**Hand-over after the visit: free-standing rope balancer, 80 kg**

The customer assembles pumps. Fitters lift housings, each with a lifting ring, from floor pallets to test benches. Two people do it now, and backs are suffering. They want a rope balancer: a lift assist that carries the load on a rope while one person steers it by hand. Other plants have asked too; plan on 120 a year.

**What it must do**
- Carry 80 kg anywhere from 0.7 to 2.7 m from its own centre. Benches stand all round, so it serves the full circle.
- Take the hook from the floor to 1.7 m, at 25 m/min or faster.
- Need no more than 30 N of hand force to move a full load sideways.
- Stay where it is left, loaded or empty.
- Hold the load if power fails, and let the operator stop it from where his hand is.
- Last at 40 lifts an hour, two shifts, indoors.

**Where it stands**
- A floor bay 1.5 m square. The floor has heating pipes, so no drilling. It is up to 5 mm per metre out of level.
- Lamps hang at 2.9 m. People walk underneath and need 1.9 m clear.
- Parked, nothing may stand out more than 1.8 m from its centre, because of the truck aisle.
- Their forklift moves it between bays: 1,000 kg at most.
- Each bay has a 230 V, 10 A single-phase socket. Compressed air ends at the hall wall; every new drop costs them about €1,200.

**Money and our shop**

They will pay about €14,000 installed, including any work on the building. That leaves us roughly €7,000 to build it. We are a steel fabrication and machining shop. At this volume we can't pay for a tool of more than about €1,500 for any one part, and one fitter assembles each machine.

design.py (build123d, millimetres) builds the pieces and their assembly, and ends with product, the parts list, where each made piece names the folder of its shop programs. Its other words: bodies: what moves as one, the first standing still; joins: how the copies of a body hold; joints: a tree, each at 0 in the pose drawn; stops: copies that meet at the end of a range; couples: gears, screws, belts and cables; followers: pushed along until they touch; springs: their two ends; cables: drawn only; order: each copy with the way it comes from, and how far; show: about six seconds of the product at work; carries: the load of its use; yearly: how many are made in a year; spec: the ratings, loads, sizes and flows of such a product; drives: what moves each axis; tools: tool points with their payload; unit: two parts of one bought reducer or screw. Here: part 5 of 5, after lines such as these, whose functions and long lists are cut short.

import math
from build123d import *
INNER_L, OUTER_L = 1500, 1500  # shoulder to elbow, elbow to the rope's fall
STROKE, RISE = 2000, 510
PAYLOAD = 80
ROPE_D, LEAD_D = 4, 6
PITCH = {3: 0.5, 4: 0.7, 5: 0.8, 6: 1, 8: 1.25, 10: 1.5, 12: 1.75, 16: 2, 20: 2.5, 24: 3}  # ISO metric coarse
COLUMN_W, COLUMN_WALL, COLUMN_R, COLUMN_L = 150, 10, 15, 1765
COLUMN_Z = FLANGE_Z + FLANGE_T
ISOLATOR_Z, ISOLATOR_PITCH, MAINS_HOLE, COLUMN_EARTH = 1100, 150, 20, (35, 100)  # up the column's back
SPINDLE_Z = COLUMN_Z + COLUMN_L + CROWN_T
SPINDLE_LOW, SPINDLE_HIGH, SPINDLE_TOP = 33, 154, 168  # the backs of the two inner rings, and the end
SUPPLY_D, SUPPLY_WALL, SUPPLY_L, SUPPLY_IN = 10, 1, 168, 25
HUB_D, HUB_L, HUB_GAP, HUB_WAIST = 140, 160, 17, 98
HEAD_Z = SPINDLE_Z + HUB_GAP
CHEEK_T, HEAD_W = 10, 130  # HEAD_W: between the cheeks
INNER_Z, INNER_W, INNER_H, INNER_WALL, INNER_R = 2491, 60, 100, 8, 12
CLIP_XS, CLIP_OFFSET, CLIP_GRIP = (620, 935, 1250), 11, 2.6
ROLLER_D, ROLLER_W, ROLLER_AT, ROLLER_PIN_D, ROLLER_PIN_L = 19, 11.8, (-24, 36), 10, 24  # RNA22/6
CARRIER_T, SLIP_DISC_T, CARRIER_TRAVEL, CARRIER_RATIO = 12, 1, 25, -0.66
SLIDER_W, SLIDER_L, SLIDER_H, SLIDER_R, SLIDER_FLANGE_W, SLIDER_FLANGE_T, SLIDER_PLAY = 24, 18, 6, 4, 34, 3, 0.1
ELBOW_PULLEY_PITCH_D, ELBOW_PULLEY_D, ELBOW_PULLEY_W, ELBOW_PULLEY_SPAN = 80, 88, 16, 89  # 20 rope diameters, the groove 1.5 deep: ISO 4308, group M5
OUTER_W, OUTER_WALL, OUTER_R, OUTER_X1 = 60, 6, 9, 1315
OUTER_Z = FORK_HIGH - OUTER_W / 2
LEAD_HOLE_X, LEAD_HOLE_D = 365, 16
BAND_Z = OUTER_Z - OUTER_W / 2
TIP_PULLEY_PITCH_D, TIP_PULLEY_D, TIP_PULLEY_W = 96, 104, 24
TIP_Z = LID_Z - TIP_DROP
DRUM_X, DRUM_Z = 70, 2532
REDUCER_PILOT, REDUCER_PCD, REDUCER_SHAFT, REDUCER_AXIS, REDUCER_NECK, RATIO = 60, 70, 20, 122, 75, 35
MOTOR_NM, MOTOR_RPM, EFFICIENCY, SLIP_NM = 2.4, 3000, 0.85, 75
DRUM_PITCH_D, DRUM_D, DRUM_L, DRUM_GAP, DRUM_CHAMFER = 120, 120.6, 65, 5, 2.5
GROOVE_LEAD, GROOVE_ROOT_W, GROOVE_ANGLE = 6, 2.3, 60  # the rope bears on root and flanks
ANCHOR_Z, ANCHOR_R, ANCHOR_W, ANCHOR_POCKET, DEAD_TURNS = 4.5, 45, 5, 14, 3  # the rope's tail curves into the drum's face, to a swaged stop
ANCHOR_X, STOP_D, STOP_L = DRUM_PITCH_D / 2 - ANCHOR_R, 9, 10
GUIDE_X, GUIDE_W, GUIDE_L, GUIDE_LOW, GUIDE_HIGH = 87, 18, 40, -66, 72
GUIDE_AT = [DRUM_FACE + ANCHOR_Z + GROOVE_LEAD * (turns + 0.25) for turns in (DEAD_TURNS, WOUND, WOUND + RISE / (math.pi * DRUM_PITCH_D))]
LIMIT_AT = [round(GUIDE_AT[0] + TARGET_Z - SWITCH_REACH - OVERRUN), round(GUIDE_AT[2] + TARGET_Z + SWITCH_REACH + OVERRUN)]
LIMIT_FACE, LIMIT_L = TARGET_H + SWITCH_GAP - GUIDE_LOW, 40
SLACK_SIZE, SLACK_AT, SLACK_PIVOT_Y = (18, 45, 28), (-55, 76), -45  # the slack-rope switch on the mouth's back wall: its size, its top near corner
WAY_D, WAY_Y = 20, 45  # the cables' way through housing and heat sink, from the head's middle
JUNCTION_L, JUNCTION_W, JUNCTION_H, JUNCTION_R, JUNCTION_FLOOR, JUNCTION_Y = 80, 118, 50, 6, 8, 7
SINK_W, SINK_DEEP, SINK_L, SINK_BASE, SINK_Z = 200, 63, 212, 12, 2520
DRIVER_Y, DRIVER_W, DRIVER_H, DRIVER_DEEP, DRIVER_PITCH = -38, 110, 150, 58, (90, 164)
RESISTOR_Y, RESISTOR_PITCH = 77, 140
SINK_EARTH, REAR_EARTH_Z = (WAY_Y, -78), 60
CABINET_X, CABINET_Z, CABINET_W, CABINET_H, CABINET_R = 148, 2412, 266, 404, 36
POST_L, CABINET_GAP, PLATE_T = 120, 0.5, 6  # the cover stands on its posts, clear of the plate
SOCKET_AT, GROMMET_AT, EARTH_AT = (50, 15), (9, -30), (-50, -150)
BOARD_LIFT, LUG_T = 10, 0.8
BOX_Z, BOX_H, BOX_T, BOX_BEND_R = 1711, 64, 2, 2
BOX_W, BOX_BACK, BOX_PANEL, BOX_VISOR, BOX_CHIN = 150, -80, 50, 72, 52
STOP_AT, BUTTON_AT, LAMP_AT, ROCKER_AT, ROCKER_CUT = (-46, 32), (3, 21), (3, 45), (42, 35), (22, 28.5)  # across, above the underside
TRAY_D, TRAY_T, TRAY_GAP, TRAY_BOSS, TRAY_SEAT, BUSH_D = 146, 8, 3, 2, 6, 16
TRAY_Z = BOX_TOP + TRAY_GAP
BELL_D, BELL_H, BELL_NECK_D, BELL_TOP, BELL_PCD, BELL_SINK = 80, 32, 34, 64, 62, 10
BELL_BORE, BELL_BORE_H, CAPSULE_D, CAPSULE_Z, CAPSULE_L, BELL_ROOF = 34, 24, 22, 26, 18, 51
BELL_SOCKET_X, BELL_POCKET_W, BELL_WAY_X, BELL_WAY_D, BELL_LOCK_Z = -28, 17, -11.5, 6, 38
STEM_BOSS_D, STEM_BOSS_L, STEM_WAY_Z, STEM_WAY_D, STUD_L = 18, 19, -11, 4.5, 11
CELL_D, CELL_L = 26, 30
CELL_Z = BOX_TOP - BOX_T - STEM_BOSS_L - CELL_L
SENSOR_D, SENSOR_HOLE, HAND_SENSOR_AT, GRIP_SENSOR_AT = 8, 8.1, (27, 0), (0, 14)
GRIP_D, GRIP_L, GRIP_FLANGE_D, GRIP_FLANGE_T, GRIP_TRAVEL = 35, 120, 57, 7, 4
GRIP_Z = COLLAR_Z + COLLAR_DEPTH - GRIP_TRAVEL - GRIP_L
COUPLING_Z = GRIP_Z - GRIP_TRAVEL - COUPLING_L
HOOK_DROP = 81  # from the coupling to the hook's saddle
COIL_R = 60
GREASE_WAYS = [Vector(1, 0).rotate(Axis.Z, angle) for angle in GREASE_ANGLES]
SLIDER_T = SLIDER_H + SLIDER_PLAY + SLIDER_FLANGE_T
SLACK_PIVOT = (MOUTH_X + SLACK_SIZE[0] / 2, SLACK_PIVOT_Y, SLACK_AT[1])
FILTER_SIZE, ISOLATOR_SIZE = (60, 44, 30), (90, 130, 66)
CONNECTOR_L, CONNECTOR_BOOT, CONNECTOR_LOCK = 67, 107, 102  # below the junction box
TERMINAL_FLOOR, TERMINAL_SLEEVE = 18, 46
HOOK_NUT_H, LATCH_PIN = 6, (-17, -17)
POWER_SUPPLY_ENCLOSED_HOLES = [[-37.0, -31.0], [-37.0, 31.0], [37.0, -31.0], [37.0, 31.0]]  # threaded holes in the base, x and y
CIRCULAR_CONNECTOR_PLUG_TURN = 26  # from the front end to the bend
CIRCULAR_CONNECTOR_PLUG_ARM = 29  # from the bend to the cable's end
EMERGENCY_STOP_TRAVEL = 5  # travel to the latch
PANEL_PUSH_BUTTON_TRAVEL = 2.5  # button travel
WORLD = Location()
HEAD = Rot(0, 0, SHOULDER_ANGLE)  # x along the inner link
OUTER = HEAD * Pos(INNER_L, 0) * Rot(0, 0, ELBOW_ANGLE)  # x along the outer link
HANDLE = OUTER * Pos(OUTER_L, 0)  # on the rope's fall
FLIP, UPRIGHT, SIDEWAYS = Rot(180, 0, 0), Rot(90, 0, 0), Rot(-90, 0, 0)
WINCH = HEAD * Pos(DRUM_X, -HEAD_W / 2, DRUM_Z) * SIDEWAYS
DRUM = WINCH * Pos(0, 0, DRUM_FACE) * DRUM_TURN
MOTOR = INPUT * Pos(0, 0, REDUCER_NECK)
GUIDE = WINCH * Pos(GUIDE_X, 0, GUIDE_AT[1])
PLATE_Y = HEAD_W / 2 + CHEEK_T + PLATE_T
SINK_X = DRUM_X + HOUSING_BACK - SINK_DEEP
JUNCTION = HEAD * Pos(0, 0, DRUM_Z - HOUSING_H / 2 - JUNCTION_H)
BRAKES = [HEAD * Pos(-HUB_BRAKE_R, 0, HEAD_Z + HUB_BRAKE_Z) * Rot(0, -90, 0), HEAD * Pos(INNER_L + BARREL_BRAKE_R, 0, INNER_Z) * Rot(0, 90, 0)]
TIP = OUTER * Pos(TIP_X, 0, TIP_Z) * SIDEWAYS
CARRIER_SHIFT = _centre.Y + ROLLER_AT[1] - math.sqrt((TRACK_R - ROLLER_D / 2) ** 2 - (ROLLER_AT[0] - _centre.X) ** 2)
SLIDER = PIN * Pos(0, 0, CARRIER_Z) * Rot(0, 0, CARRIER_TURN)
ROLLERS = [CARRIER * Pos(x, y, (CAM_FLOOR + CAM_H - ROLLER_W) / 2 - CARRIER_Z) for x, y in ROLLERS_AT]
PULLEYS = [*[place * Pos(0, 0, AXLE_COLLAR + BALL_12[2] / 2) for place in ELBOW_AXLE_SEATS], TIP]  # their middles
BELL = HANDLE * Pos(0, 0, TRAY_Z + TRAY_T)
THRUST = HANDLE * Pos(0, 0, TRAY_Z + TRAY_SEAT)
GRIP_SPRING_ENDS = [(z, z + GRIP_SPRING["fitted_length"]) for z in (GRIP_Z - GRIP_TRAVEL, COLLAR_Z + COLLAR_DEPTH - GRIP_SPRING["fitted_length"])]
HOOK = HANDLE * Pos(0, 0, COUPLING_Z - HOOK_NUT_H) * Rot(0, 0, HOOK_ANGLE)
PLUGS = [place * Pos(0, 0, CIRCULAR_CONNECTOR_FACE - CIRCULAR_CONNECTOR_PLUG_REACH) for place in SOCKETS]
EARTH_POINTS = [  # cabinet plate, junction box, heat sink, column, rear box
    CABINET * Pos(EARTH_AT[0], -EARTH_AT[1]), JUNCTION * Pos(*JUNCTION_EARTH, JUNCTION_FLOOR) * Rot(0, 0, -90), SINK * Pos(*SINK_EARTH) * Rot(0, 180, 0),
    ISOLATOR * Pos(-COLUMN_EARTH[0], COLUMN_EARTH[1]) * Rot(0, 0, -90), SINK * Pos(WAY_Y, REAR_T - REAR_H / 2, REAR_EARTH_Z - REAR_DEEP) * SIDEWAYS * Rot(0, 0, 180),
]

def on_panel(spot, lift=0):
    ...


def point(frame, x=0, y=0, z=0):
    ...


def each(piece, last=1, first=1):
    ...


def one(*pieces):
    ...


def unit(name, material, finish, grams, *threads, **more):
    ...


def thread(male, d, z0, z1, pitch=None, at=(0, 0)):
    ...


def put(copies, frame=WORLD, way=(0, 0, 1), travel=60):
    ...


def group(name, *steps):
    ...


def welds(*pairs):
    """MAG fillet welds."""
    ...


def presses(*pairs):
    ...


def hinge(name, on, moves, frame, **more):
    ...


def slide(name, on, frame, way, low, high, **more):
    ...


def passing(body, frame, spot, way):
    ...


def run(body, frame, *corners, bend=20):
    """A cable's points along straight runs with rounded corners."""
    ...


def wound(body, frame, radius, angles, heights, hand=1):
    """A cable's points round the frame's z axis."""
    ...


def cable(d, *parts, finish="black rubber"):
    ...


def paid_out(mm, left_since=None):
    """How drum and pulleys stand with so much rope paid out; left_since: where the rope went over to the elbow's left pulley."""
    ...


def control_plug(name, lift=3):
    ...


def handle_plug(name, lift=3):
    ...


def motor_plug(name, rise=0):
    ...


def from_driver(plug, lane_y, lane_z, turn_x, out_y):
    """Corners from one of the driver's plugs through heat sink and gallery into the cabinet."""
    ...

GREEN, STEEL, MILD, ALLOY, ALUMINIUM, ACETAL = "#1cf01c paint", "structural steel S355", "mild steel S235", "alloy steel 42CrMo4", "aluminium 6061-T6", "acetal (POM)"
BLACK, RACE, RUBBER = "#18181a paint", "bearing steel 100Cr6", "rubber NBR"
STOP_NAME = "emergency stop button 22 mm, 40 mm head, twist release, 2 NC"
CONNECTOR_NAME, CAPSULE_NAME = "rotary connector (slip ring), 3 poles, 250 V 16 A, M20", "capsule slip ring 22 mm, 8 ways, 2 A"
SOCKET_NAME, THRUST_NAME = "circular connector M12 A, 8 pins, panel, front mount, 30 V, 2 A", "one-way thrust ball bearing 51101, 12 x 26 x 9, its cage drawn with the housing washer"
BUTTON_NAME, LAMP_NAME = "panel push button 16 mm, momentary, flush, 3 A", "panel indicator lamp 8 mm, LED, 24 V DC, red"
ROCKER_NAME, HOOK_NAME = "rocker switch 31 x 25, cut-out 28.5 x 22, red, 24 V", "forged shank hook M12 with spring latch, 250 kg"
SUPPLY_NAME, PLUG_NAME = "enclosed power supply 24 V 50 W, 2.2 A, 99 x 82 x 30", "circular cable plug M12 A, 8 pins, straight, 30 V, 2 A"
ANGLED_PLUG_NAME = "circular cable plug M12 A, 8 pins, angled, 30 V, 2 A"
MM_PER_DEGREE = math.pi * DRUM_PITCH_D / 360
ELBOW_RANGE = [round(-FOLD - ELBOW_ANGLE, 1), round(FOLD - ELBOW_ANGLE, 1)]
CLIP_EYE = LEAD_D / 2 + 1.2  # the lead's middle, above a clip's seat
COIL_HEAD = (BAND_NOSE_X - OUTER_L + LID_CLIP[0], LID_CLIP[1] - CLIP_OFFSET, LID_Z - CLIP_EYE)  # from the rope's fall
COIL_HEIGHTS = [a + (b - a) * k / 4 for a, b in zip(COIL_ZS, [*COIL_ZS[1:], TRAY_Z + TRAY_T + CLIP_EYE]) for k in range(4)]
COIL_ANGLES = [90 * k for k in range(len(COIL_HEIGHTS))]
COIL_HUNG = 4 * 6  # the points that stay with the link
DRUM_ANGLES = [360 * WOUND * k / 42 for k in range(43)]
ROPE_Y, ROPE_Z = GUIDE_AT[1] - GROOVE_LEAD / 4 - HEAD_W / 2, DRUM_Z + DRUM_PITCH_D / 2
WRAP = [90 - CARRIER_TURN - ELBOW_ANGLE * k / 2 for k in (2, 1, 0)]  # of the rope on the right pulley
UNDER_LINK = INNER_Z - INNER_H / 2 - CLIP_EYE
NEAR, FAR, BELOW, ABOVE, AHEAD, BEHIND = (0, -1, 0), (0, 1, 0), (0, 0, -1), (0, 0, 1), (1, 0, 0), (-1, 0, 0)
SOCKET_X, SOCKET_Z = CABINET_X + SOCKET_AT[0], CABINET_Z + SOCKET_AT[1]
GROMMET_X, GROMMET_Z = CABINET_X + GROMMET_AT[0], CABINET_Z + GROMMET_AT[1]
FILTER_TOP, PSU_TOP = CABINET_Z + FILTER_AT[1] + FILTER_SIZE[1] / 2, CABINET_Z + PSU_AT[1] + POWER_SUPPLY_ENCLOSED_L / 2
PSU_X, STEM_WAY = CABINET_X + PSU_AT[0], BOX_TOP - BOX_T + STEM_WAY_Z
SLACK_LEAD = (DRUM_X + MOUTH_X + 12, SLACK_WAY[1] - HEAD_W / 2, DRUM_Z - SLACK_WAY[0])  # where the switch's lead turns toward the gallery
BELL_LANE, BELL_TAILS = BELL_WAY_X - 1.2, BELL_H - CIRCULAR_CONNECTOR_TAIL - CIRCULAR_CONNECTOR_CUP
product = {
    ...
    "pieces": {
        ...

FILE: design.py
        "Limit switch": unit("inductive proximity switch M12x1, 2 mm, PNP NC, 24 V", "brass", "nickel", 25, thread(True, 12, 0, LIMIT_L, 1)),
        "Limit switch nut": unit("hex lock nut M12x1, 15 across flats, 2.5 high", "brass", "nickel", 2, thread(False, 12, 0, 2.5, 1)),
        "Rotary connector stator": unit(CONNECTOR_NAME, "PA6-GF30", "dark grey plastic", 80, thread(True, 20, 0, JUNCTION_FLOOR, 1.5)),
        "Rotary connector rotor": unit(CONNECTOR_NAME, "PA6-GF30", "dark grey plastic", 50, {
            "male": False, "d": 4, "pitch": PITCH[4], "from": [-10.5, 0, -CONNECTOR_LOCK], "to": [-SUPPLY_D / 2, 0, -CONNECTOR_LOCK]}),
        "Servo driver": unit("servo driver 230 V 750 W, 4.8 A rated, 15 A peak, cold plate, with safe torque off, quick stop, limit inputs and brake contact", "aluminium", "grey paint", 1100),
        "Braking resistor": unit("braking resistor 50 ohm 100 W, aluminium housed, with thermal cut-out", "aluminium", "aluminium", 180),
        "Power supply": unit(SUPPLY_NAME, "aluminium", "aluminium", 230, *[thread(False, 3, 0, 2, at=spot) for spot in POWER_SUPPLY_ENCLOSED_HOLES]),
        "Power supply cover": unit(SUPPLY_NAME, "PC", "clear", 1.5),
        "Mains filter": unit("mains filter 250 V 10 A", "steel", "tin", 190),
        "Earth terminal": unit("ring lug M5 for 1.5 mm2", "copper", "tin", 0.5),
        "Control board standoff": unit("male-female hexagon standoff M3 x 10 + 6, brass", "brass", "brass", 2, thread(True, 3, 0, -PLATE_T), thread(False, 3, BOARD_LIFT, 2.5)),
        "Handle board standoff": unit("hexagon standoff M3 x 10, female-female, brass", "brass", "brass", 1.7, thread(False, 3, 0, BOARD_LIFT)),
        "Cabinet post": unit("male-female hexagon standoff M5 x 120 + 8, steel", "steel", "zinc steel", 52, thread(True, 5, 0, -8), thread(False, 5, POST_L, POST_L - 12.5)),
        "Box pillar": unit("hexagon standoff M4 x 60, female-female, brass", "brass", "brass", 19, thread(False, 4, 0, 10), thread(False, 4, 60, 50)),
        "Lead socket": unit(SOCKET_NAME, "brass", "nickel", 18, thread(True, 16, 0, -15, 1.5), thread(False, 12, 4, -5, 1)),
        "Lead socket insert": unit(SOCKET_NAME, "PA6", "black plastic", 2),
        "Lead socket contacts": unit(SOCKET_NAME, "brass", "gold", 1.13),
        "Lead socket nut": unit(SOCKET_NAME, "brass", "nickel", 2.8, thread(False, 16, -5, -2, 1.5)),
        **{name: part for plug, kind in (("Lead plug", PLUG_NAME), ("Handle plug", ANGLED_PLUG_NAME)) for name, part in (
            (plug, unit(kind, "PA6", "black plastic", 8.9)), (f"{plug} ring", unit(kind, "brass", "nickel", 13.5, thread(True, 12, 0, 8.5, 1))),
            (f"{plug} pins", unit(kind, "brass", "gold", 0.53)))},
        "Rope terminal": unit("swaged stud terminal M10 for 4 mm wire rope, 10 kN", "stainless steel 316", "blackened steel", 40, thread(True, 10, -12, 7)),
        "Rope buffer": unit("rope end buffer 13 x 22", "TPU", "black rubber", 2),
        "Slip ring stator": unit(CAPSULE_NAME, "PC", "black plastic", 8),
        "Slip ring rotor": unit(CAPSULE_NAME, "PC", "gold", 4),
        "Swivel bush": unit("sintered bronze bush 12 x 16 x 6", "sintered bronze", "bronze", 3.5),
        "Thrust bearing seat": unit(THRUST_NAME, RACE, "ground steel", 13.6),
        "Thrust bearing runner": unit(THRUST_NAME, RACE, "ground steel", 8.4),
        **{name: unit("hole plug 20 mm, flat head 24, panel 0.8 to 3.2", "PA6", finish, 1.3) for name, finish in (("Side plug", "black plastic"), ("Cover plug", "light grey plastic"))},
        "Load cell": unit("in-line load cell 200 kg, M10 both ends, 2 mV/V", "stainless steel 304", "stainless steel", 95, thread(False, 10, 0, STUD_L + 2), thread(False, 10, CELL_L, CELL_L - STUD_L - 2)),
        "Stop legend plate": unit("emergency stop legend plate 22 mm, yellow", "PC", "yellow plastic", 2),
        "Stop button body": unit(STOP_NAME, "PA6", "black plastic", 14, thread(True, 22, -13, -0.5, 1.5)),
        "Stop button head": unit(STOP_NAME, "PA6", "red plastic", 14),
        "Stop button nut": unit(STOP_NAME, "PA6", "grey plastic", 4, thread(False, 22, -8, -2, 1.5)),
        "Stop button contacts": unit(STOP_NAME, "PA6", "grey plastic", 28),
        "Start button": unit(BUTTON_NAME, "stainless steel 304", "stainless steel", 13.7, thread(True, 16, 0, -15, 1)),
        "Start button cap": unit(BUTTON_NAME, "stainless steel 304", "stainless steel", 2.3),
        "Start button nut": unit(BUTTON_NAME, "brass", "nickel", 2.4, thread(False, 16, -2, -5, 1)),
        "Status lamp": unit(LAMP_NAME, "brass", "nickel", 4.1, thread(True, 8, 0, -16, 0.75)),
        "Status lamp lens": unit(LAMP_NAME, "PC", "red plastic", 0.06),
        "Status lamp leads": unit(LAMP_NAME, "copper in pvc", "black plastic", 0.42),
        "Status lamp nut": unit(LAMP_NAME, "brass", "nickel", 0.6, thread(False, 8, -2, -4, 0.75)),
        "Mode switch housing": unit(ROCKER_NAME, "PA6", "red plastic", 11),
        "Mode switch rocker": unit(ROCKER_NAME, "PC", "red plastic", 4),
        "Hand sensor": unit("diffuse infrared sensor, smooth barrel 8 x 30, 24 V", "stainless steel 304", "stainless steel", 10),
        "Grip sensor": unit("linear Hall sensor, smooth barrel 8 x 16, 5 V", "stainless steel 304", "stainless steel", 6),
        "Grip magnet": unit("ring magnet 30 x 22 x 3, magnetised along, neodymium", "neodymium", "nickel", 7.4),
        "Grip bush": unit("wrapped composite bush 20 x 23 x 15", "mild steel strip with sintered bronze and PTFE lining", "tin", 11.4),
        "Grip washer": unit("shim ring 17 x 24 x 1, steel, DIN 988", "steel", "bright steel", 1.8),
        **dict.fromkeys(("Shaft pin", "Rope guard"), unit("slotted spring pin ISO 8752 6 x 40, heavy duty, 26.04 kN", "spring steel", "bright steel", 5.3)),
        "Hook pin": unit("slotted spring pin ISO 8752 4 x 36, heavy duty, 11.2 kN", "spring steel", "bright steel", 2.2),
        "Hook": unit(HOOK_NAME, ALLOY, "black paint", 380, thread(True, 12, 0, 20)),
        "Hook latch": unit(HOOK_NAME, "steel", "black paint", 45),
    },
    "bodies": {
        "frame": one("Base plate", "Spindle", "Supply tube", "Rotary connector rotor", "Connector screw", "Lower bearing cone", "Shoulder bearing cone"),
        "head": [
            *one("Hub", "Shoulder seal", "Hub cap", "Shoulder pad", "Elbow pad", "Inner tube", "Root plate", "Barrel", "Lower bearing cup", "Shoulder bearing cup"), *each("Cheek", 2),
            *each("Cap screw", 4), *one("Brake springs", "Elbow springs"), *each("Thrust piece", 2), *each("Brake block", 2), *each("Brake block screw", 4), *each("Brake nut", 2),
            *each("Brake screw", 2), *each("Root bar", 2), *each("Root washer", 4), *each("Root bolt", 4), *each("Elbow buffer", 2), *each("Lead clip", 3),
            *each("Clip screw", 3), *each("Elbow bearing cup", 2), *each("Elbow seal", 2), *each("Grease plug", 2),
            *one("Winch housing", "Reducer case", "Motor stator", "Motor brake", "Motor encoder", "Winch cover", "Slack switch"), *each("Cover plug", 2), *each("Slack switch screw", 2),
            *each("Winch screw", 8), *each("Reducer screw", 4), *each("Motor screw", 4), *each("Guide rod", 2), *each("Limit switch", 2), *each("Limit switch nut", 2),
            *each("Cover screw", 4), *each("Junction screw", 2), *each("Sink screw", 4), *each("Driver screw", 6), *each("Rear box screw", 4),
            *one("Junction box", "Rotary connector stator", "Heat sink", "Servo driver", "Braking resistor", "Rear box", "Cabinet plate", "Plate foot screw", "Power supply",
                 "Mains filter", "Control board", "Cabinet grommet", "Power supply cover", "Cabinet cover", "Earth nut"),
            *[f"{piece}-{k}" for piece in ("Earth terminal", "Earth screw") for k in (1, 2, 3, 5)],
            *one("Lead socket", "Lead socket insert", "Lead socket contacts", "Lead socket nut", "Lead plug", "Lead plug ring", "Lead plug pins"), *each("Supply washer", 4),
            *each("Plate screw", 3), *each("Supply screw", 4), *each("Filter screw", 2), *each("Control board standoff", 4), *each("Control board screw", 4),
            *each("Cabinet post", 3), *each("Cabinet screw", 3),
        ],
        "rotor": one("Motor rotor", "Motor key", "Reducer input"),
        "drum": one("Drum", "Reducer output", "Drum key", "Drum washer", "Drum screw", "Slip hub", "Slip hub nut", "Rope stop", "Anchor screw") + each("Slip lining", 2),
        "slack lever": one("Slack switch lever"),
        "guide": one("Rope guide", "Guide pin", "Limit target"),
        "outer link": [
            *one("Outer tube", "Upper fork plate", "Lower fork plate", "Link grommet", "Tip band", "Tip lid", "Elbow sleeve", "Elbow pin", "Elbow cup", "Cup screw",
                 "Brake ring", "Elbow cam", "Carrier circlip", "Rope guard", "Pulley axle", "Axle circlip"),
            *each("Gusset", 2), *each("Hanger", 2), *each("Elbow bearing cone", 2), *each("Keeper screw", 2),
            *each("Bearing 6001 inner", 4, 3), *each("Pulley spacer", 4, 3), "Lead clip-4", "Clip screw-4",
        ],
        "carrier block": one("Carrier block"),
        "carrier": [
            *one("Pulley carrier", "Slip disc", "Pulley cover"), *each("Roller pin", 2), *each("Elbow axle", 2), *each("Pulley cover screw", 2), *each("Pulley spacer", 2),
            *each("Bearing 6001 inner", 2),
        ],
        "right roller": one("Cam roller"),
        "left roller": ["Cam roller-2"],
        "right pulley": one("Elbow pulley", "Bearing 6001 outer", "Bore circlip"),
        "left pulley": ["Elbow pulley-2", "Bearing 6001 outer-2", "Bore circlip-2"],
        "tip pulley": ["Tip pulley-1", *each("Bearing 6001 outer", 4, 3), "Bore circlip-3"],
        "rope end": [
            *one("Swivel bell", "Rope terminal", "Terminal nut", "Rope buffer", "Slip ring stator", "Slip ring screw", "Coil tray", "Swivel bush", "Thrust bearing seat"),
            *each("Bell screw", 4), "Lead clip-5", "Clip screw-5", "Lead socket-2", "Lead socket insert-2", "Lead socket contacts-2",
            *one("Handle plug", "Handle plug ring", "Handle plug pins"),
        ],
        "handle": [
            *one("Swivel stem", "Stem grommet", "Slip ring rotor", "Thrust bearing runner", "Swivel nut", "Handle cover", "Side plug", "Load cell", "Handle shaft", "Handle chassis",
                 "Stop legend plate", "Stop button body", "Stop button nut", "Stop button contacts", "Start button", "Start button nut",
                 "Status lamp", "Status lamp lens", "Status lamp leads", "Status lamp nut",
                 "Mode switch housing", "Mode switch rocker", "Handle board", "Collar ring", "Collar", "Hand sensor", "Grip sensor", "Hand sensor screw", "Grip sensor screw",
                 "Stem circlip", "Grip tube", "Tube circlip", "Coupling", "Shaft pin", "Hook pin", "Hook nut", "Hook"),
            *each("Stem screw", 4), *each("Box pillar", 4), *each("Pillar screw", 8), *each("Handle board standoff", 4), *each("Handle board screw", 8),
            *each("Collar screw", 4), *each("Grip spring", 2),
        ],
        "grip": one("Grip", "Grip magnet") + each("Grip bush", 2),
        "lower washer": one("Grip washer"),
        "upper washer": ["Grip washer-2"],
        "stop button": one("Stop button head"),
        "start button": one("Start button cap"),
        "latch": one("Hook latch"),
    },
    "joins": [
        *welds(("Base plate-1", each("Foot block", 6) + each("Runner", 3)), *[(f"Runner-{k}", [f"Foot block-{k}", f"Foot block-{k + 3}"]) for k in (1, 2, 3)],
               ("Column tube-1", one("Foot flange", "Crown plate")), ("Hub-1", each("Cheek", 2)),
               ("Inner tube-1", each("Root bar", 2) + one("Root plate", "Barrel")), ("Root plate-1", each("Root bar", 2)),
               ("Outer tube-1", each("Gusset", 2) + one("Upper fork plate", "Tip band")), ("Lower fork plate-1", each("Gusset", 2)),
               ("Upper fork plate-1", each("Gusset", 2)), ("Tip lid-1", each("Hanger", 2) + one("Tip band"))),
        *presses(("Hub-1", one("Lower bearing cup", "Shoulder bearing cup", "Shoulder seal")), ("Spindle-1", one("Lower bearing cone", "Shoulder bearing cone", "Supply tube")),
                 ("Barrel-1", each("Elbow bearing cup", 2) + each("Elbow seal", 2)), ("Pulley carrier-1", each("Roller pin", 2)),
                 ("Elbow pulley-1", one("Bearing 6001 outer")), ("Elbow pulley-2", ["Bearing 6001 outer-2"]),
                 ("Tip pulley-1", each("Bearing 6001 outer", 4, 3)), ("Rope guard-1", each("Hanger", 2)), ("Pulley axle-1", ["Hanger-2"]),
                 ("Rope guide-1", one("Guide pin")), ("Winch housing-1", each("Guide rod", 2)), ("Coil tray-1", one("Swivel bush", "Thrust bearing seat")),
                 ("Collar-1", one("Grip tube")), ("Grip-1", each("Grip bush", 2)), ("Coupling-1", one("Shaft pin", "Hook pin")), ("Handle shaft-1", one("Shaft pin")),
                 ("Rope terminal-1", one("Rope buffer")), ("Swivel stem-1", one("Stem grommet", "Slip ring rotor"))),
        ["Status lamp lens-1", "Status lamp-1", "glue"],
        *[[f"Lead socket insert-{k}", f"Lead socket-{k}", "glue"] for k in (1, 2)],
        *[[a, b, "snap"] for a, b in (
            ("Carrier circlip-1", "Elbow pin-1"), ("Axle circlip-1", "Pulley axle-1"), ("Stem circlip-1", "Swivel stem-1"), ("Tube circlip-1", "Grip tube-1"),
            *zip(each("Bore circlip", 3), each("Elbow pulley", 2) + one("Tip pulley")), *[(plug, "Winch cover-1") for plug in each("Cover plug", 2)],
            ("Side plug-1", "Handle cover-1"), ("Mode switch housing-1", "Handle chassis-1"), ("Grip magnet-1", "Grip-1"),
            ("Link grommet-1", "Outer tube-1"), ("Cabinet grommet-1", "Cabinet plate-1"))],
    ],
    "joints": [
        # Bronze on greased steel, 0.12. At 1225 N the shoulder's pad holds 4.3 N m, bearings and seal 4 more; a lean of 1 mm/m asks 3.3 with the rated load.
        hinge("shoulder", "frame", "head", Pos(0, 0, HEAD_Z + HUB_L / 2), holds_by=one("Shoulder pad", "Spindle")),
        hinge("elbow", "head", "outer link", OUTER * Pos(0, 0, INNER_Z), range=ELBOW_RANGE, holds_by=one("Elbow pad", "Brake ring")),
        # The last 56 of the stroke reach into a pit; on a level floor the slack-rope switch ends it. At the top the rope's buffer is 80 from the tip pulley.
        {"name": "lift", "type": "cord", "on": "outer link", "moves": "rope end", "at": point(HANDLE, z=TIP_Z), "axis": [0, 0, -1], "range": [-RISE, STROKE - RISE]},
        hinge("swivel", "rope end", "handle", THRUST, holds_by="hand"),
        hinge("drum", "head", "drum", DRUM, range=[round(-RISE / MM_PER_DEGREE, 1), round((STROKE - RISE) / MM_PER_DEGREE, 1)]),
        hinge("rotor", "head", "rotor", MOTOR),
        slide("guide", "head", GUIDE, ABOVE, GUIDE_AT[0] - GUIDE_AT[1], GUIDE_AT[2] - GUIDE_AT[1]),  # encoder and limit switches end it, 2 short of the chamber's floor
        hinge("slack lever", "head", "slack lever", WINCH * Pos(*SLACK_PIVOT), range=[0, 25], holds_by="load"),
        hinge("carrier block", "outer link", "carrier block", SLIDER * Pos(0, 0, SLIDER_T / 2)),
        slide("carrier", "carrier block", SLIDER * Pos(0, 0, SLIDER_H / 2), FAR, -CARRIER_TRAVEL - CARRIER_SHIFT, CARRIER_TRAVEL - CARRIER_SHIFT, holds_by="load"),
        *[hinge(name, "carrier", name, place * Pos(0, 0, ROLLER_W / 2)) for name, place in zip(("right roller", "left roller"), ROLLERS)],
        hinge("right pulley", "carrier", "right pulley", PULLEYS[0]),
        hinge("left pulley", "carrier", "left pulley", PULLEYS[1]),
        hinge("tip pulley", "outer link", "tip pulley", TIP),
        # Each spring rests on a shoulder of the tube through its washer, with 12 N: the grip leaves the middle only above that force, and is always brought back to it.
        slide("grip", "handle", HANDLE * Pos(0, 0, GRIP_Z + GRIP_L / 2), ABOVE, -GRIP_TRAVEL, GRIP_TRAVEL, holds_by=one("Grip washer", "Grip")),
        slide("lower washer", "handle", HANDLE * Pos(0, 0, GRIP_SPRING_ENDS[0][1]), ABOVE, -GRIP_TRAVEL, 0),
        slide("upper washer", "handle", HANDLE * Pos(0, 0, GRIP_SPRING_ENDS[1][0]), ABOVE, 0, GRIP_TRAVEL),
        slide("stop button", "handle", on_panel(STOP_AT), BELOW, 0, EMERGENCY_STOP_TRAVEL),
        slide("start button", "handle", on_panel(BUTTON_AT), BELOW, 0, PANEL_PUSH_BUTTON_TRAVEL),
        # The stop button latches until it is twisted, the mode switch rocks, and a spring shuts the hook's latch, all inside the bought units
        hinge("latch", "handle", "latch", HOOK * Pos(LATCH_PIN[0], 0, LATCH_PIN[1]) * UPRIGHT, range=[0, 30], holds_by=one("Hook latch", "Hook")),
    ],
    "stops": [
        {"joint": "elbow", "at": ELBOW_RANGE[0], "between": ["Gusset-1", "Elbow buffer-1"]},
        {"joint": "elbow", "at": ELBOW_RANGE[1], "between": ["Gusset-2", "Elbow buffer-2"]},
        {"joint": "grip", "at": -GRIP_TRAVEL, "between": one("Grip", "Coupling")},
        {"joint": "grip", "at": GRIP_TRAVEL, "between": one("Grip", "Collar")},
        {"joint": "lower washer", "at": 0, "between": one("Grip washer", "Grip tube")},
        {"joint": "upper washer", "at": 0, "between": ["Grip washer-2", "Grip tube-1"]},
    ],
    "couples": [
        {"follows": "lift", "drive": "drum", "ratio": MM_PER_DEGREE, "drum": "Drum-1"},
        {"follows": "rotor", "drive": "drum", "ratio": RATIO, "between": one("Reducer input", "Reducer output"), "unit": True},
        {"follows": "guide", "drive": "drum", "ratio": -GROOVE_LEAD / 360, "between": one("Guide pin", "Drum")},
        {"follows": "carrier block", "drive": "elbow", "ratio": CARRIER_RATIO, "cable": True},  # the rope's pull turns it, to within 13 degrees of this ratio
    ],
    "followers": [
        {"joint": "carrier", "between": one("Cam roller", "Elbow cam"), "toward": -1},  # folded to the left, the other roller bears
        {"joint": "lower washer", "between": one("Grip washer", "Grip"), "toward": 1},
        {"joint": "upper washer", "between": ["Grip washer-2", "Grip-1"], "toward": -1},
    ],
    # The slip hub limits the drum's torque, whether motor, brake or a snagged hook asks for more: 1250 N in the rope, where the ballasted base tips at 1855 N at full reach.
    # The load cell stops lifting at 88 kg, and after a slip the controller finds its zero again on the upper limit switch.
    "drives": [{"joint": "drum", "by": one("Motor stator", "Motor rotor"), "rated": round(MOTOR_NM * RATIO * EFFICIENCY), "peak": SLIP_NM,
                "speed": round(MOTOR_RPM * 6 / RATIO), "brake": True}],
    "tools": [{"on": "Hook-1", "at": point(HANDLE, z=COUPLING_Z - HOOK_DROP), "payload_kg": PAYLOAD}],

    "springs": [
        {"copy": f"Grip spring-{k}", "from": [below, point(HANDLE, z=low)], "to": [above, point(HANDLE, z=high)]}
        for k, (below, above), (low, high) in zip((1, 2), (("handle", "lower washer"), ("upper washer", "handle")), GRIP_SPRING_ENDS)
    ],
    # Rails. 230 V, 6 A: isolator and 10 A breaker, up the column, through the rotary connector to the filter; from there to the servo driver and the supply.
    #   24 V, 2.2 A: the supply to the control board, which feeds brake, limit switches and handle. 5 V: a regulator on each board.
    # Motor (4.8 A, 15 A peak), encoder and braking resistor: the servo driver, a cable each. Speed command, quick stop, safe torque off: the control board's driver plug.
    # Brake (24 V, 0.5 A): behind both stop relays, a third relay that the driver holds in, and the controller's transistor; an 18 V clamp lets it close in 25 ms.
    # Limit switches and slack-rope switch: the board's "up", "down" and "slack" plugs, wired straight on to the driver's limit inputs, past the controller.
    # Stop button: two NC channels through slip ring and coiled lead, one to each relay's coil. Either drops the brake and orders a quick stop at once;
    #   the torque goes off 0.25 s later, when the brake holds (stop category 1).
    # Load cell (weight, overload), grip and hand sensors, start button, mode switch, lamp: the handle board, RS-485 through the same lead.
    # Earth: through the rotary connector's third pole; column, junction box, cabinet plate, heat sink and rear box have a screw each.
    "cables": [
        cable(ROPE_D, [passing("drum", DRUM, (ANCHOR_X - STOP_L, -ANCHOR_R, ANCHOR_Z), AHEAD)], wound("drum", DRUM * Pos(ANCHOR_X, 0), ANCHOR_R, [-90, -45], [ANCHOR_Z] * 2),
              wound("drum", DRUM, DRUM_PITCH_D / 2, DRUM_ANGLES, [ANCHOR_Z + GROOVE_LEAD * a / 360 for a in DRUM_ANGLES]), finish="stainless steel"),
        cable(ROPE_D,  # 19 x 7 wire rope, 10 kN, twelve times the rated load; at the elbow it passes between the two pulleys
              [passing("head", HEAD, (DRUM_X, ROPE_Y, ROPE_Z), AHEAD), passing("guide", HEAD, (DRUM_X + GUIDE_X + GUIDE_L / 2, ROPE_Y, ROPE_Z), AHEAD)],
              [wound(body, PULLEYS[0], ELBOW_PULLEY_PITCH_D / 2, WRAP, [0, 0, 0], -1)[k] for k, body in enumerate(("head", "carrier", "outer link"))],
              wound("outer link", TIP, TIP_PULLEY_PITCH_D / 2, [-90, -45, 0], [0, 0, 0]),
              [passing("rope end", BELL, (0, 0, BELL_TOP + TERMINAL_FLOOR), BELOW)], finish="stainless steel"),
        cable(LEAD_D,  # the handle lead: under the inner link, a loop at the elbow, through the outer link, and the coil
              run("head", HEAD, (SOCKET_X, PLATE_Y - PLATE_T - 45, SOCKET_Z), (SOCKET_X, 0, SOCKET_Z), (330, 0, 2398), (450, 0, 2398), (560, 0, UNDER_LINK), (CLIP_XS[-1] + 10, 0, UNDER_LINK)),
              [passing("head", HEAD, (1325, -12, 2350), (0.45, -0.15, -1)), passing("head", HEAD, (1440, -45, 2215), (0.8, -0.2, -0.5)),
               passing("outer link", OUTER, (105, 62, 2205), (0.9, 0.1, 0.7)), passing("outer link", OUTER, (255, 45, 2365), (0.7, -0.25, 0.75))],
              run("outer link", OUTER, (LEAD_HOLE_X, 0, BAND_Z - 12), (LEAD_HOLE_X, 0, OUTER_Z), (OUTER_X1 + 5, 0, OUTER_Z), (1420, *COIL_HEAD[1:]), (OUTER_L + COIL_HEAD[0] + 8, *COIL_HEAD[1:])),
              [passing("outer link", HANDLE, (20, -44, COIL_HEAD[2] - 52), (14, 3, -26))],
              wound("outer link", HANDLE, COIL_R, COIL_ANGLES, COIL_HEIGHTS)[:COIL_HUNG], wound("rope end", HANDLE, COIL_R, COIL_ANGLES, COIL_HEIGHTS)[COIL_HUNG:],
              [passing("rope end", BELL, (COIL_R, 0, CLIP_EYE), FAR), passing("rope end", BELL, (35, 37, 20), (-1, 0.6, 0.6)),
               passing("rope end", BELL, (-4, 50, 44), (-1, 0, 0.5)), passing("rope end", PLUGS[1], (CIRCULAR_CONNECTOR_PLUG_ARM, 0, CIRCULAR_CONNECTOR_PLUG_TURN), BEHIND)]),
        *[cable(1, run("rope end", BELL, (-4, y, CAPSULE_Z + CAPSULE_L), (-4, y, BELL_ROOF - 3), (BELL_LANE, y, BELL_ROOF - 3), (BELL_LANE, y, BELL_BORE_H - 2),
                       (-BELL_BORE / 2, y, BELL_TAILS - 5), (BELL_SOCKET_X, y, BELL_TAILS - 5), (BELL_SOCKET_X, y, BELL_TAILS), bend=3.5), finish="grey rubber")
          for y in (-1, 1)],  # the slip ring's tails, in two ribbons of four
        cable(7, run("frame", WORLD, (0, COLUMN_W / 2, COLUMN_Z + ISOLATOR_Z), (0, 0, COLUMN_Z + ISOLATOR_Z), (0, 0, SPINDLE_Z + SPINDLE_TOP - SUPPLY_IN + SUPPLY_L), bend=40)),
        cable(6, run("head", HEAD, (0, 0, 2400), (0, 0, 2421), (-10, WAY_Y, 2421), (-10, WAY_Y, 2465), (141, WAY_Y, 2465), (141, 100, 2465), (141, 100, FILTER_TOP))),
        cable(6, run("head", HEAD, *from_driver(-2, -4.5, -4.5, 131, 118), (131, 118, 2340), (155, 100, 2295), (155, 100, FILTER_TOP))),
        cable(6, run("head", HEAD, *from_driver(-1, 4.5, -4.5, motor_plug("power")[0], motor_plug("power")[1]), motor_plug("power")), finish="orange rubber"),
        cable(6, run("head", HEAD, *from_driver(0, 4.5, 4.5, motor_plug("encoder")[0], motor_plug("encoder")[1]), motor_plug("encoder")), finish="green rubber"),
        cable(6, run("head", HEAD, *from_driver(1, -4.5, 4.5, 131, 135), control_plug("driver", 45), control_plug("driver")), finish="grey rubber"),
        cable(4, run("head", HEAD, (SINK_X - 40, 23, SINK_Z + 56), (SINK_X - 40, RESISTOR_Y, SINK_Z + 56), (SINK_X - 20, RESISTOR_Y, SINK_Z + 56), bend=12)),
        cable(5, run("head", HEAD, (185, 100, FILTER_TOP), (185, 100, 2285), (186, 132, 2315), (186, 132, PSU_TOP + 30), (186, PLATE_Y + 19, PSU_TOP + 30), (186, PLATE_Y + 19, PSU_TOP - 4), bend=15)),
        cable(4, run("head", HEAD, (PSU_X, PLATE_Y + 19, PSU_TOP - 4), (PSU_X, PLATE_Y + 19, PSU_TOP + 16), (PSU_X + 22, 132, PSU_TOP + 30), control_plug("supply", 40), control_plug("supply"), bend=12), finish="red rubber"),
        cable(4, run("head", HEAD, control_plug("brake"), control_plug("brake", 80), motor_plug("brake", 45), motor_plug("brake"), bend=12)),
        cable(4, run("head", HEAD, (SOCKET_X, PLATE_Y + 16, SOCKET_Z), (SOCKET_X, 125, SOCKET_Z), control_plug("handle", 35), control_plug("handle"), bend=12), finish="grey rubber"),
        *[cable(3.5, run("head", HEAD, (DRUM_X + GUIDE_X, z - HEAD_W / 2, DRUM_Z - LIMIT_FACE - LIMIT_L), (GROMMET_X, z - HEAD_W / 2, GROMMET_Z + step), (GROMMET_X, 120 - 4 * step, GROMMET_Z + step),
                         control_plug(name, 30 - 4 * step), control_plug(name), bend=12)) for name, z, step in zip(("down", "up"), LIMIT_AT, (-2.5, 2.5))],
        cable(3.5, run("head", HEAD, (*SLACK_LEAD[:2], DRUM_Z - SLACK_AT[0] - SLACK_SIZE[1]), SLACK_LEAD, (140, *SLACK_LEAD[1:]), (140, 115, SLACK_LEAD[2]),
                       control_plug("slack", 30), control_plug("slack"), bend=11)),
        cable(3, [passing("head", EARTH_POINTS[1], (11, 0, 1.7), AHEAD), passing("head", JUNCTION, (16, 7, 20), (-1, -0.5, 0.4)), passing("head", JUNCTION, (6, 1, JUNCTION_FLOOR), BELOW)], finish="yellow rubber"),
        cable(3, run("head", HEAD, (CABINET_X + EARTH_AT[0] + 11, PLATE_Y + 2, CABINET_Z + EARTH_AT[1]), (116, PLATE_Y + 2, 2262), (126, 92, 2266), (138, 92, 2266), bend=10), finish="yellow rubber"),
        *[cable(3, [passing(body, lug, (11, 0, 1.7), AHEAD), passing(body, lug, end, way)], finish="yellow rubber") for body, lug, end, way in (
            ("head", EARTH_POINTS[2], (SINK_EARTH[0] - DRIVER_Y - DRIVER_W / 2, 10, 10), (1, 0.5, 0.4)),
            ("frame", EARTH_POINTS[3], (COLUMN_EARTH[1] - ISOLATOR_SIZE[1] / 2, 0, 12), AHEAD),
            ("head", EARTH_POINTS[4], (WAY_Y - DRIVER_Y - DRIVER_W / 2, 0, 32), (1, 0, 0.5)))],
        cable(3, run("handle", HANDLE, (0, 0, TRAY_Z + TRAY_T + CAPSULE_Z - 9), (0, 0, STEM_WAY), (-STEM_BOSS_D / 2, 0, STEM_WAY), bend=4)[:-1],
              run("handle", HANDLE, (-STEM_BOSS_D / 2, 0, STEM_WAY), (-20, 0, STEM_WAY), handle_plug("lead", 37), handle_plug("lead"), bend=9)),
        cable(3, run("handle", HANDLE, (4, STOP_AT[0], BOX_Z + 40), handle_plug("stop", 26), handle_plug("stop"), bend=9)),
        cable(2.5, run("handle", HANDLE, (-CELL_D / 2, 0, CELL_Z + 20), handle_plug("cell", 20), handle_plug("cell"), bend=8)),
        cable(2.5, run("handle", HANDLE, (*GRIP_SENSOR_AT, BOX_Z - 1.5), (*GRIP_SENSOR_AT, BOX_Z + 8), (-12, 24, BOX_Z + 34), handle_plug("grip", 20), handle_plug("grip"), bend=8)),
        cable(2.5, run("handle", HANDLE, (*HAND_SENSOR_AT, BOX_Z - 2), (*HAND_SENSOR_AT, BOX_Z + 6), (8, -22, BOX_Z + 12), (-15, -21, BOX_Z + 32), handle_plug("hand", 18), handle_plug("hand"), bend=8)),
        *[cable(2.5, run("handle", HANDLE, (BOX_PANEL - depth, y, BOX_Z + z), (BOX_PANEL - depth - 2, y + 12, BOX_Z + z), (10, max(y + 14, 30), BOX_Z + z + 3), handle_plug("panel", z - 2), handle_plug("panel"), bend=6))
          for (y, z), depth in ((BUTTON_AT, 33), (LAMP_AT, 33), (ROCKER_AT, 24))],
    ],
    "order": [
        group("base", one("Base plate"), put(each("Foot block", 6), way=BELOW), put(each("Runner", 3), way=BELOW)),
        group("feet", each("Levelling foot", 6), put(each("Foot nut", 6), travel=140)),
        {"put": ["@base"]}, put(["@feet"], way=BELOW, travel=130),
        group("column", one("Foot flange"), put(one("Column tube")), put(one("Crown plate"))),
        put(["@column"]), put(each("Jack screw", 4)), put(each("Column washer", 4)), put(each("Column bolt", 4)),
        put(each("Ballast bar", 2)), put(each("Ballast bar", 4, 3)), put(each("Ballast screw", 4), travel=120),
        put(one("Isolator"), way=FAR), put(each("Isolator screw", 2), way=FAR), put(["Earth terminal-4"], way=FAR), put(["Earth screw-4"], way=FAR),
        put(one("Spindle")), put(each("Spindle screw", 8), travel=200),
        put(one("Shoulder seal"), travel=200), put(one("Lower bearing cone"), travel=200),  # the cones go on warm; a split ring backs the seal as the hub comes down on it
        group("head", one("Hub"), put(["Cheek-1"], HEAD, NEAR), put(["Cheek-2"], HEAD, FAR), put(one("Lower bearing cup"), way=BELOW),
              put(one("Shoulder bearing cup"))),  # both cups are pressed in on the bench, with the hub's other end on the anvil
        put(["@head"], travel=200), put(one("Shoulder bearing cone"), travel=200), put(one("Spindle nut"), travel=200),
        put(one("Hub cap"), travel=200), put(each("Cap screw", 4)), put(one("Supply tube")),
        group("inner link", one("Inner tube"), put(one("Root plate"), HEAD, BEHIND), put(["Root bar-1"], way=BELOW), put(["Root bar-2"]), put(one("Barrel"), HEAD, AHEAD),
              put(["Elbow bearing cup-1", "Elbow bearing cone-1"], way=BELOW), put(one("Brake ring"), travel=100), put(["Elbow bearing cup-2", "Elbow bearing cone-2"]),
              put(["Elbow seal-1"], way=BELOW), put(["Elbow seal-2"]), put(one("Elbow sleeve")), put(["Elbow buffer-1"], HEAD, NEAR), put(["Elbow buffer-2"], HEAD, FAR),
              *[put([plug], HEAD, tuple(way)) for plug, way in zip(each("Grease plug", 2), GREASE_WAYS)]),
        put(["@inner link"], HEAD, AHEAD, 100), put(each("Root washer", 2), HEAD, NEAR), put(each("Root washer", 4, 3), HEAD, FAR),
        put(each("Root bolt", 2), HEAD, NEAR), put(each("Root bolt", 4, 3), HEAD, FAR),
        group("hood", one("Tip lid"), put(each("Hanger", 2), way=BELOW), put(one("Rope guard"), OUTER, FAR)),
        group("tip pulley", one("Tip pulley"), *[put([f"Bearing 6001 inner-{k}", f"Bearing 6001 outer-{k}"], OUTER, NEAR) for k in (4, 3)],
              put(["Bore circlip-3"], OUTER, NEAR), put(["Pulley spacer-3"], OUTER, NEAR), put(["Pulley spacer-4"], OUTER, FAR)),
        group("outer link", one("Outer tube"), put(one("Upper fork plate")), put(["Gusset-1"], OUTER, NEAR), put(["Gusset-2"], OUTER, FAR), put(one("Lower fork plate"), way=BELOW),
              put(one("Tip band"), OUTER, AHEAD, 100), put(["@hood"], travel=100), put(["@tip pulley"], way=BELOW, travel=120), put(one("Pulley axle"), OUTER, FAR, 80),
              put(one("Axle circlip"), OUTER, NEAR, 10), put(one("Link grommet"), way=BELOW)),
        put(["@outer link"], OUTER, AHEAD, 150), put(one("Elbow cam")), put(one("Elbow pin"), travel=170), put(each("Keeper screw", 2)),
        put(one("Elbow cup"), way=BELOW), put(one("Cup screw"), way=BELOW),
        group("carrier", one("Pulley carrier"), put(each("Roller pin", 2)), put(each("Elbow axle", 2)), put(one("Slip disc"), way=BELOW), put(each("Cam roller", 2), way=BELOW)),
        *[group(f"elbow pulley {k}", [f"Elbow pulley-{k}"], put([f"Bearing 6001 inner-{k}", f"Bearing 6001 outer-{k}"], way=BELOW), put([f"Bore circlip-{k}"], way=BELOW)) for k in (1, 2)],
        put(["@carrier"]), put(one("Carrier block")), put(one("Carrier circlip")), put(["@elbow pulley 1"]), put(["@elbow pulley 2"]),
        put(each("Pulley spacer", 2)), put(one("Pulley cover")), put(each("Pulley cover screw", 2)),
        *[put(copies, BRAKES[k - 1]) for k, pad, springs in ((1, "Shoulder pad-1", "Brake springs-1"), (2, "Elbow pad-1", "Elbow springs-1")) for copies in (
            [pad], [springs], [f"Thrust piece-{k}"], [f"Brake block-{k}"], each("Brake block screw", 2 * k, 2 * k - 1), [f"Brake nut-{k}"], [f"Brake screw-{k}"])],

        group("drum", one("Slip hub"), *[put(copies, HEAD, NEAR, 80) for copies in (
            ["Slip lining-2"], one("Drum"), one("Slip lining"), one("Slip hub nut"), one("Rope stop"), one("Anchor screw"))]),
        group("guide", one("Rope guide"), put(one("Guide pin"), HEAD, BEHIND), put(one("Limit target"), way=BELOW)),
        group("drum and guide", ["@drum"], put(["@guide"], HEAD, AHEAD)),
        group("winch cover", one("Winch cover"), put(each("Cover plug", 2), HEAD, NEAR)),
        group("cabinet", one("Cabinet plate"), put(one("Power supply", "Power supply cover"), HEAD, FAR), put(each("Supply washer", 4), HEAD, NEAR),
              put(each("Supply screw", 4), HEAD, NEAR), put(one("Mains filter"), HEAD, FAR),
              put(each("Filter screw", 2), HEAD, FAR), put(one("Earth terminal"), HEAD, FAR), put(one("Earth screw"), HEAD, FAR), put(each("Control board standoff", 4), HEAD, FAR),
              put(one("Control board"), HEAD, FAR), put(each("Control board screw", 4), HEAD, FAR), put(one("Cabinet grommet"), HEAD, FAR),
              put(one("Lead socket", "Lead socket insert", "Lead socket contacts"), HEAD, NEAR), put(one("Lead socket nut"), HEAD, FAR)),
        group("junction box", one("Junction box"), put(one("Rotary connector stator", "Rotary connector rotor"), way=BELOW), put(["Earth terminal-2"]), put(["Earth screw-2"])),
        group("rear box", one("Rear box"), put(["Earth screw-5"], way=BELOW), put(["Earth terminal-5"], travel=20), put(one("Earth nut"), travel=20)),
        group("reducer", one("Reducer case", "Reducer output", "Reducer input"), put(one("Drum key"), DRUM, AHEAD)),
        group("motor", one("Motor stator", "Motor rotor", "Motor brake", "Motor encoder"), put(one("Motor key"), HEAD, AHEAD)),
        group("winch", one("Winch housing"), put(["@reducer"], HEAD, FAR, 120), put(each("Reducer screw", 4), HEAD, NEAR, 100),
              put(each("Guide rod", 2), HEAD, NEAR, 100), put(["@drum and guide"], HEAD, NEAR, 100),
              put(one("Drum washer"), HEAD, NEAR), put(one("Drum screw"), HEAD, NEAR, 80),
              put(one("Slack switch", "Slack switch lever"), HEAD, AHEAD, 100), put(each("Slack switch screw", 2), HEAD, AHEAD, 100),
              put(["@winch cover"], HEAD, NEAR), put(each("Cover screw", 4), HEAD, NEAR), put(each("Limit switch", 2), way=BELOW), put(each("Limit switch nut", 2), way=BELOW),
              put(["@junction box"], way=BELOW), put(each("Junction screw", 2), way=BELOW, travel=80),
              put(one("Heat sink"), HEAD, BEHIND), put(each("Sink screw", 4), HEAD, BEHIND, 90), put(["Earth terminal-3"], HEAD, BEHIND), put(["Earth screw-3"], HEAD, BEHIND),
              put(one("Servo driver", "Braking resistor"), HEAD, BEHIND),
              put(each("Driver screw", 6), HEAD, BEHIND, 80), put(["@rear box"], HEAD, BEHIND, 120), put(each("Rear box screw", 2), HEAD, NEAR), put(each("Rear box screw", 4, 3), HEAD, FAR)),
        put(["@winch"], travel=350), put(each("Winch screw", 4), HEAD, NEAR), put(one("Connector screw"), HEAD, BEHIND),
        put(["@cabinet"], HEAD, FAR, 150), put(each("Winch screw", 8, 5), HEAD, FAR, 150),
        put(each("Plate screw", 3) + one("Plate foot screw"), HEAD, FAR, 150),
        put(["@motor"], way=BELOW, travel=100), put(each("Motor screw", 4), way=BELOW, travel=200), put(each("Cabinet post", 3), HEAD, FAR),
        put(one("Cabinet cover"), HEAD, FAR, 140), put(each("Cabinet screw", 3), HEAD, FAR), put(one("Lead plug", "Lead plug ring", "Lead plug pins"), HEAD, NEAR, 15),
        put(each("Lead clip", 4), way=BELOW), put(each("Clip screw", 4), way=BELOW),

        group("bell", one("Swivel bell"), put(one("Slip ring stator", "Slip ring rotor"), way=BELOW), put(one("Slip ring screw"), HANDLE, AHEAD),
              put(["Lead socket-2", "Lead socket insert-2", "Lead socket contacts-2"])),
        group("tray", one("Coil tray"), put(one("Swivel bush"))),
        group("terminal", one("Rope terminal"), put(one("Terminal nut"), way=BELOW), put(one("Rope buffer"))),
        group("grip", one("Grip"), put(one("Grip bush"), way=BELOW), put(["Grip bush-2"]), put(one("Grip tube"), travel=160), put(["Grip washer-2"]), put(one("Grip magnet")),
              put(["Grip spring-2"])),
        group("collar", one("Collar"), put(["@grip"], way=BELOW), put(one("Tube circlip"))),
        group("chassis", one("Handle chassis"), put(one("Collar ring"), way=BELOW), put(["@collar"], way=BELOW), put(each("Collar screw", 4), travel=80),
              put(one("Hand sensor", "Grip sensor"), travel=100), put(one("Hand sensor screw"), HANDLE, AHEAD), put(one("Grip sensor screw"), HANDLE, FAR),
              put(each("Handle board standoff", 4)), put(each("Handle board screw", 4), way=BELOW), put(one("Handle board")), put(each("Handle board screw", 8, 5)),
              put(one("Stop legend plate"), HANDLE, AHEAD), put(one("Stop button body", "Stop button head"), HANDLE, AHEAD), put(one("Stop button nut"), HANDLE, BEHIND, 15),
              put(one("Stop button contacts"), HANDLE, BEHIND, 10), put(one("Start button", "Start button cap"), HANDLE, AHEAD),
              put(one("Status lamp", "Status lamp lens", "Status lamp leads"), HANDLE, AHEAD), put(one("Start button nut", "Status lamp nut"), HANDLE, BEHIND, 35),
              put(one("Mode switch housing", "Mode switch rocker"), HANDLE, AHEAD)),
        group("stem", one("Swivel stem"), put(one("Stem grommet"), HANDLE, BEHIND, 20)),
        group("handle", one("Handle cover"), put(["@stem"], way=BELOW, travel=100), put(each("Stem screw", 4)), put(each("Box pillar", 4), way=BELOW, travel=80),
              put(each("Pillar screw", 4)), put(one("Side plug"), HANDLE, FAR), put(one("Load cell"), way=BELOW), put(one("Handle shaft"), way=BELOW),
              put(["@tray"]), put(one("Thrust bearing seat", "Thrust bearing runner")), put(one("Swivel nut")), put(one("Stem circlip")), put(["@bell"]), put(each("Bell screw", 4)),
              put(["Lead clip-5"]), put(["Clip screw-5"]), put(["@chassis"], way=BELOW, travel=240), put(each("Pillar screw", 8, 5), way=BELOW),
              put(one("Grip washer"), way=BELOW, travel=80), put(["Grip spring-1"], way=BELOW), put(one("Coupling"), way=BELOW), put(one("Shaft pin"), HANDLE, AHEAD),
              put(one("Hook nut"), way=BELOW), put(one("Hook", "Hook latch"), way=BELOW), put(one("Hook pin"), HANDLE, AHEAD), put(["@terminal"]),
              put(one("Handle plug", "Handle plug ring", "Handle plug pins"))),
        put(["@handle"], way=BELOW),  # it hangs on the rope, which is threaded from the tip back to the drum before its stop is swaged; the order leaves rope and cables out
    ],
    "show": [
        {"move": {"grip": -GRIP_TRAVEL, **paid_out(680)}, "seconds": 1.4},
        {"move": {"grip": 0, "latch": 30, "swivel": 60}, "seconds": 0.5},
        {"move": {"latch": 0, "grip": GRIP_TRAVEL, **paid_out(-350)}, "seconds": 1.8},
        {"move": {"grip": 0, "shoulder": 75, "elbow": 110, "swivel": -90}, "seconds": 2},
        {"move": {"grip": -GRIP_TRAVEL, **paid_out(420, left_since=-350)}, "seconds": 1.3},
    ],
    "carries": [{"on": one("Hook"), "newtons": round(PAYLOAD * 9.81)}],
    "spec": {
        "grams": 945000,
        "volts": 230, "watts": 800,
        "loads": [{"on": "Hook-1", "newtons": round(PAYLOAD * 9.81), "way": [0, 0, -1], "at": point(HANDLE, z=COUPLING_Z - HOOK_DROP)}],
    },
}
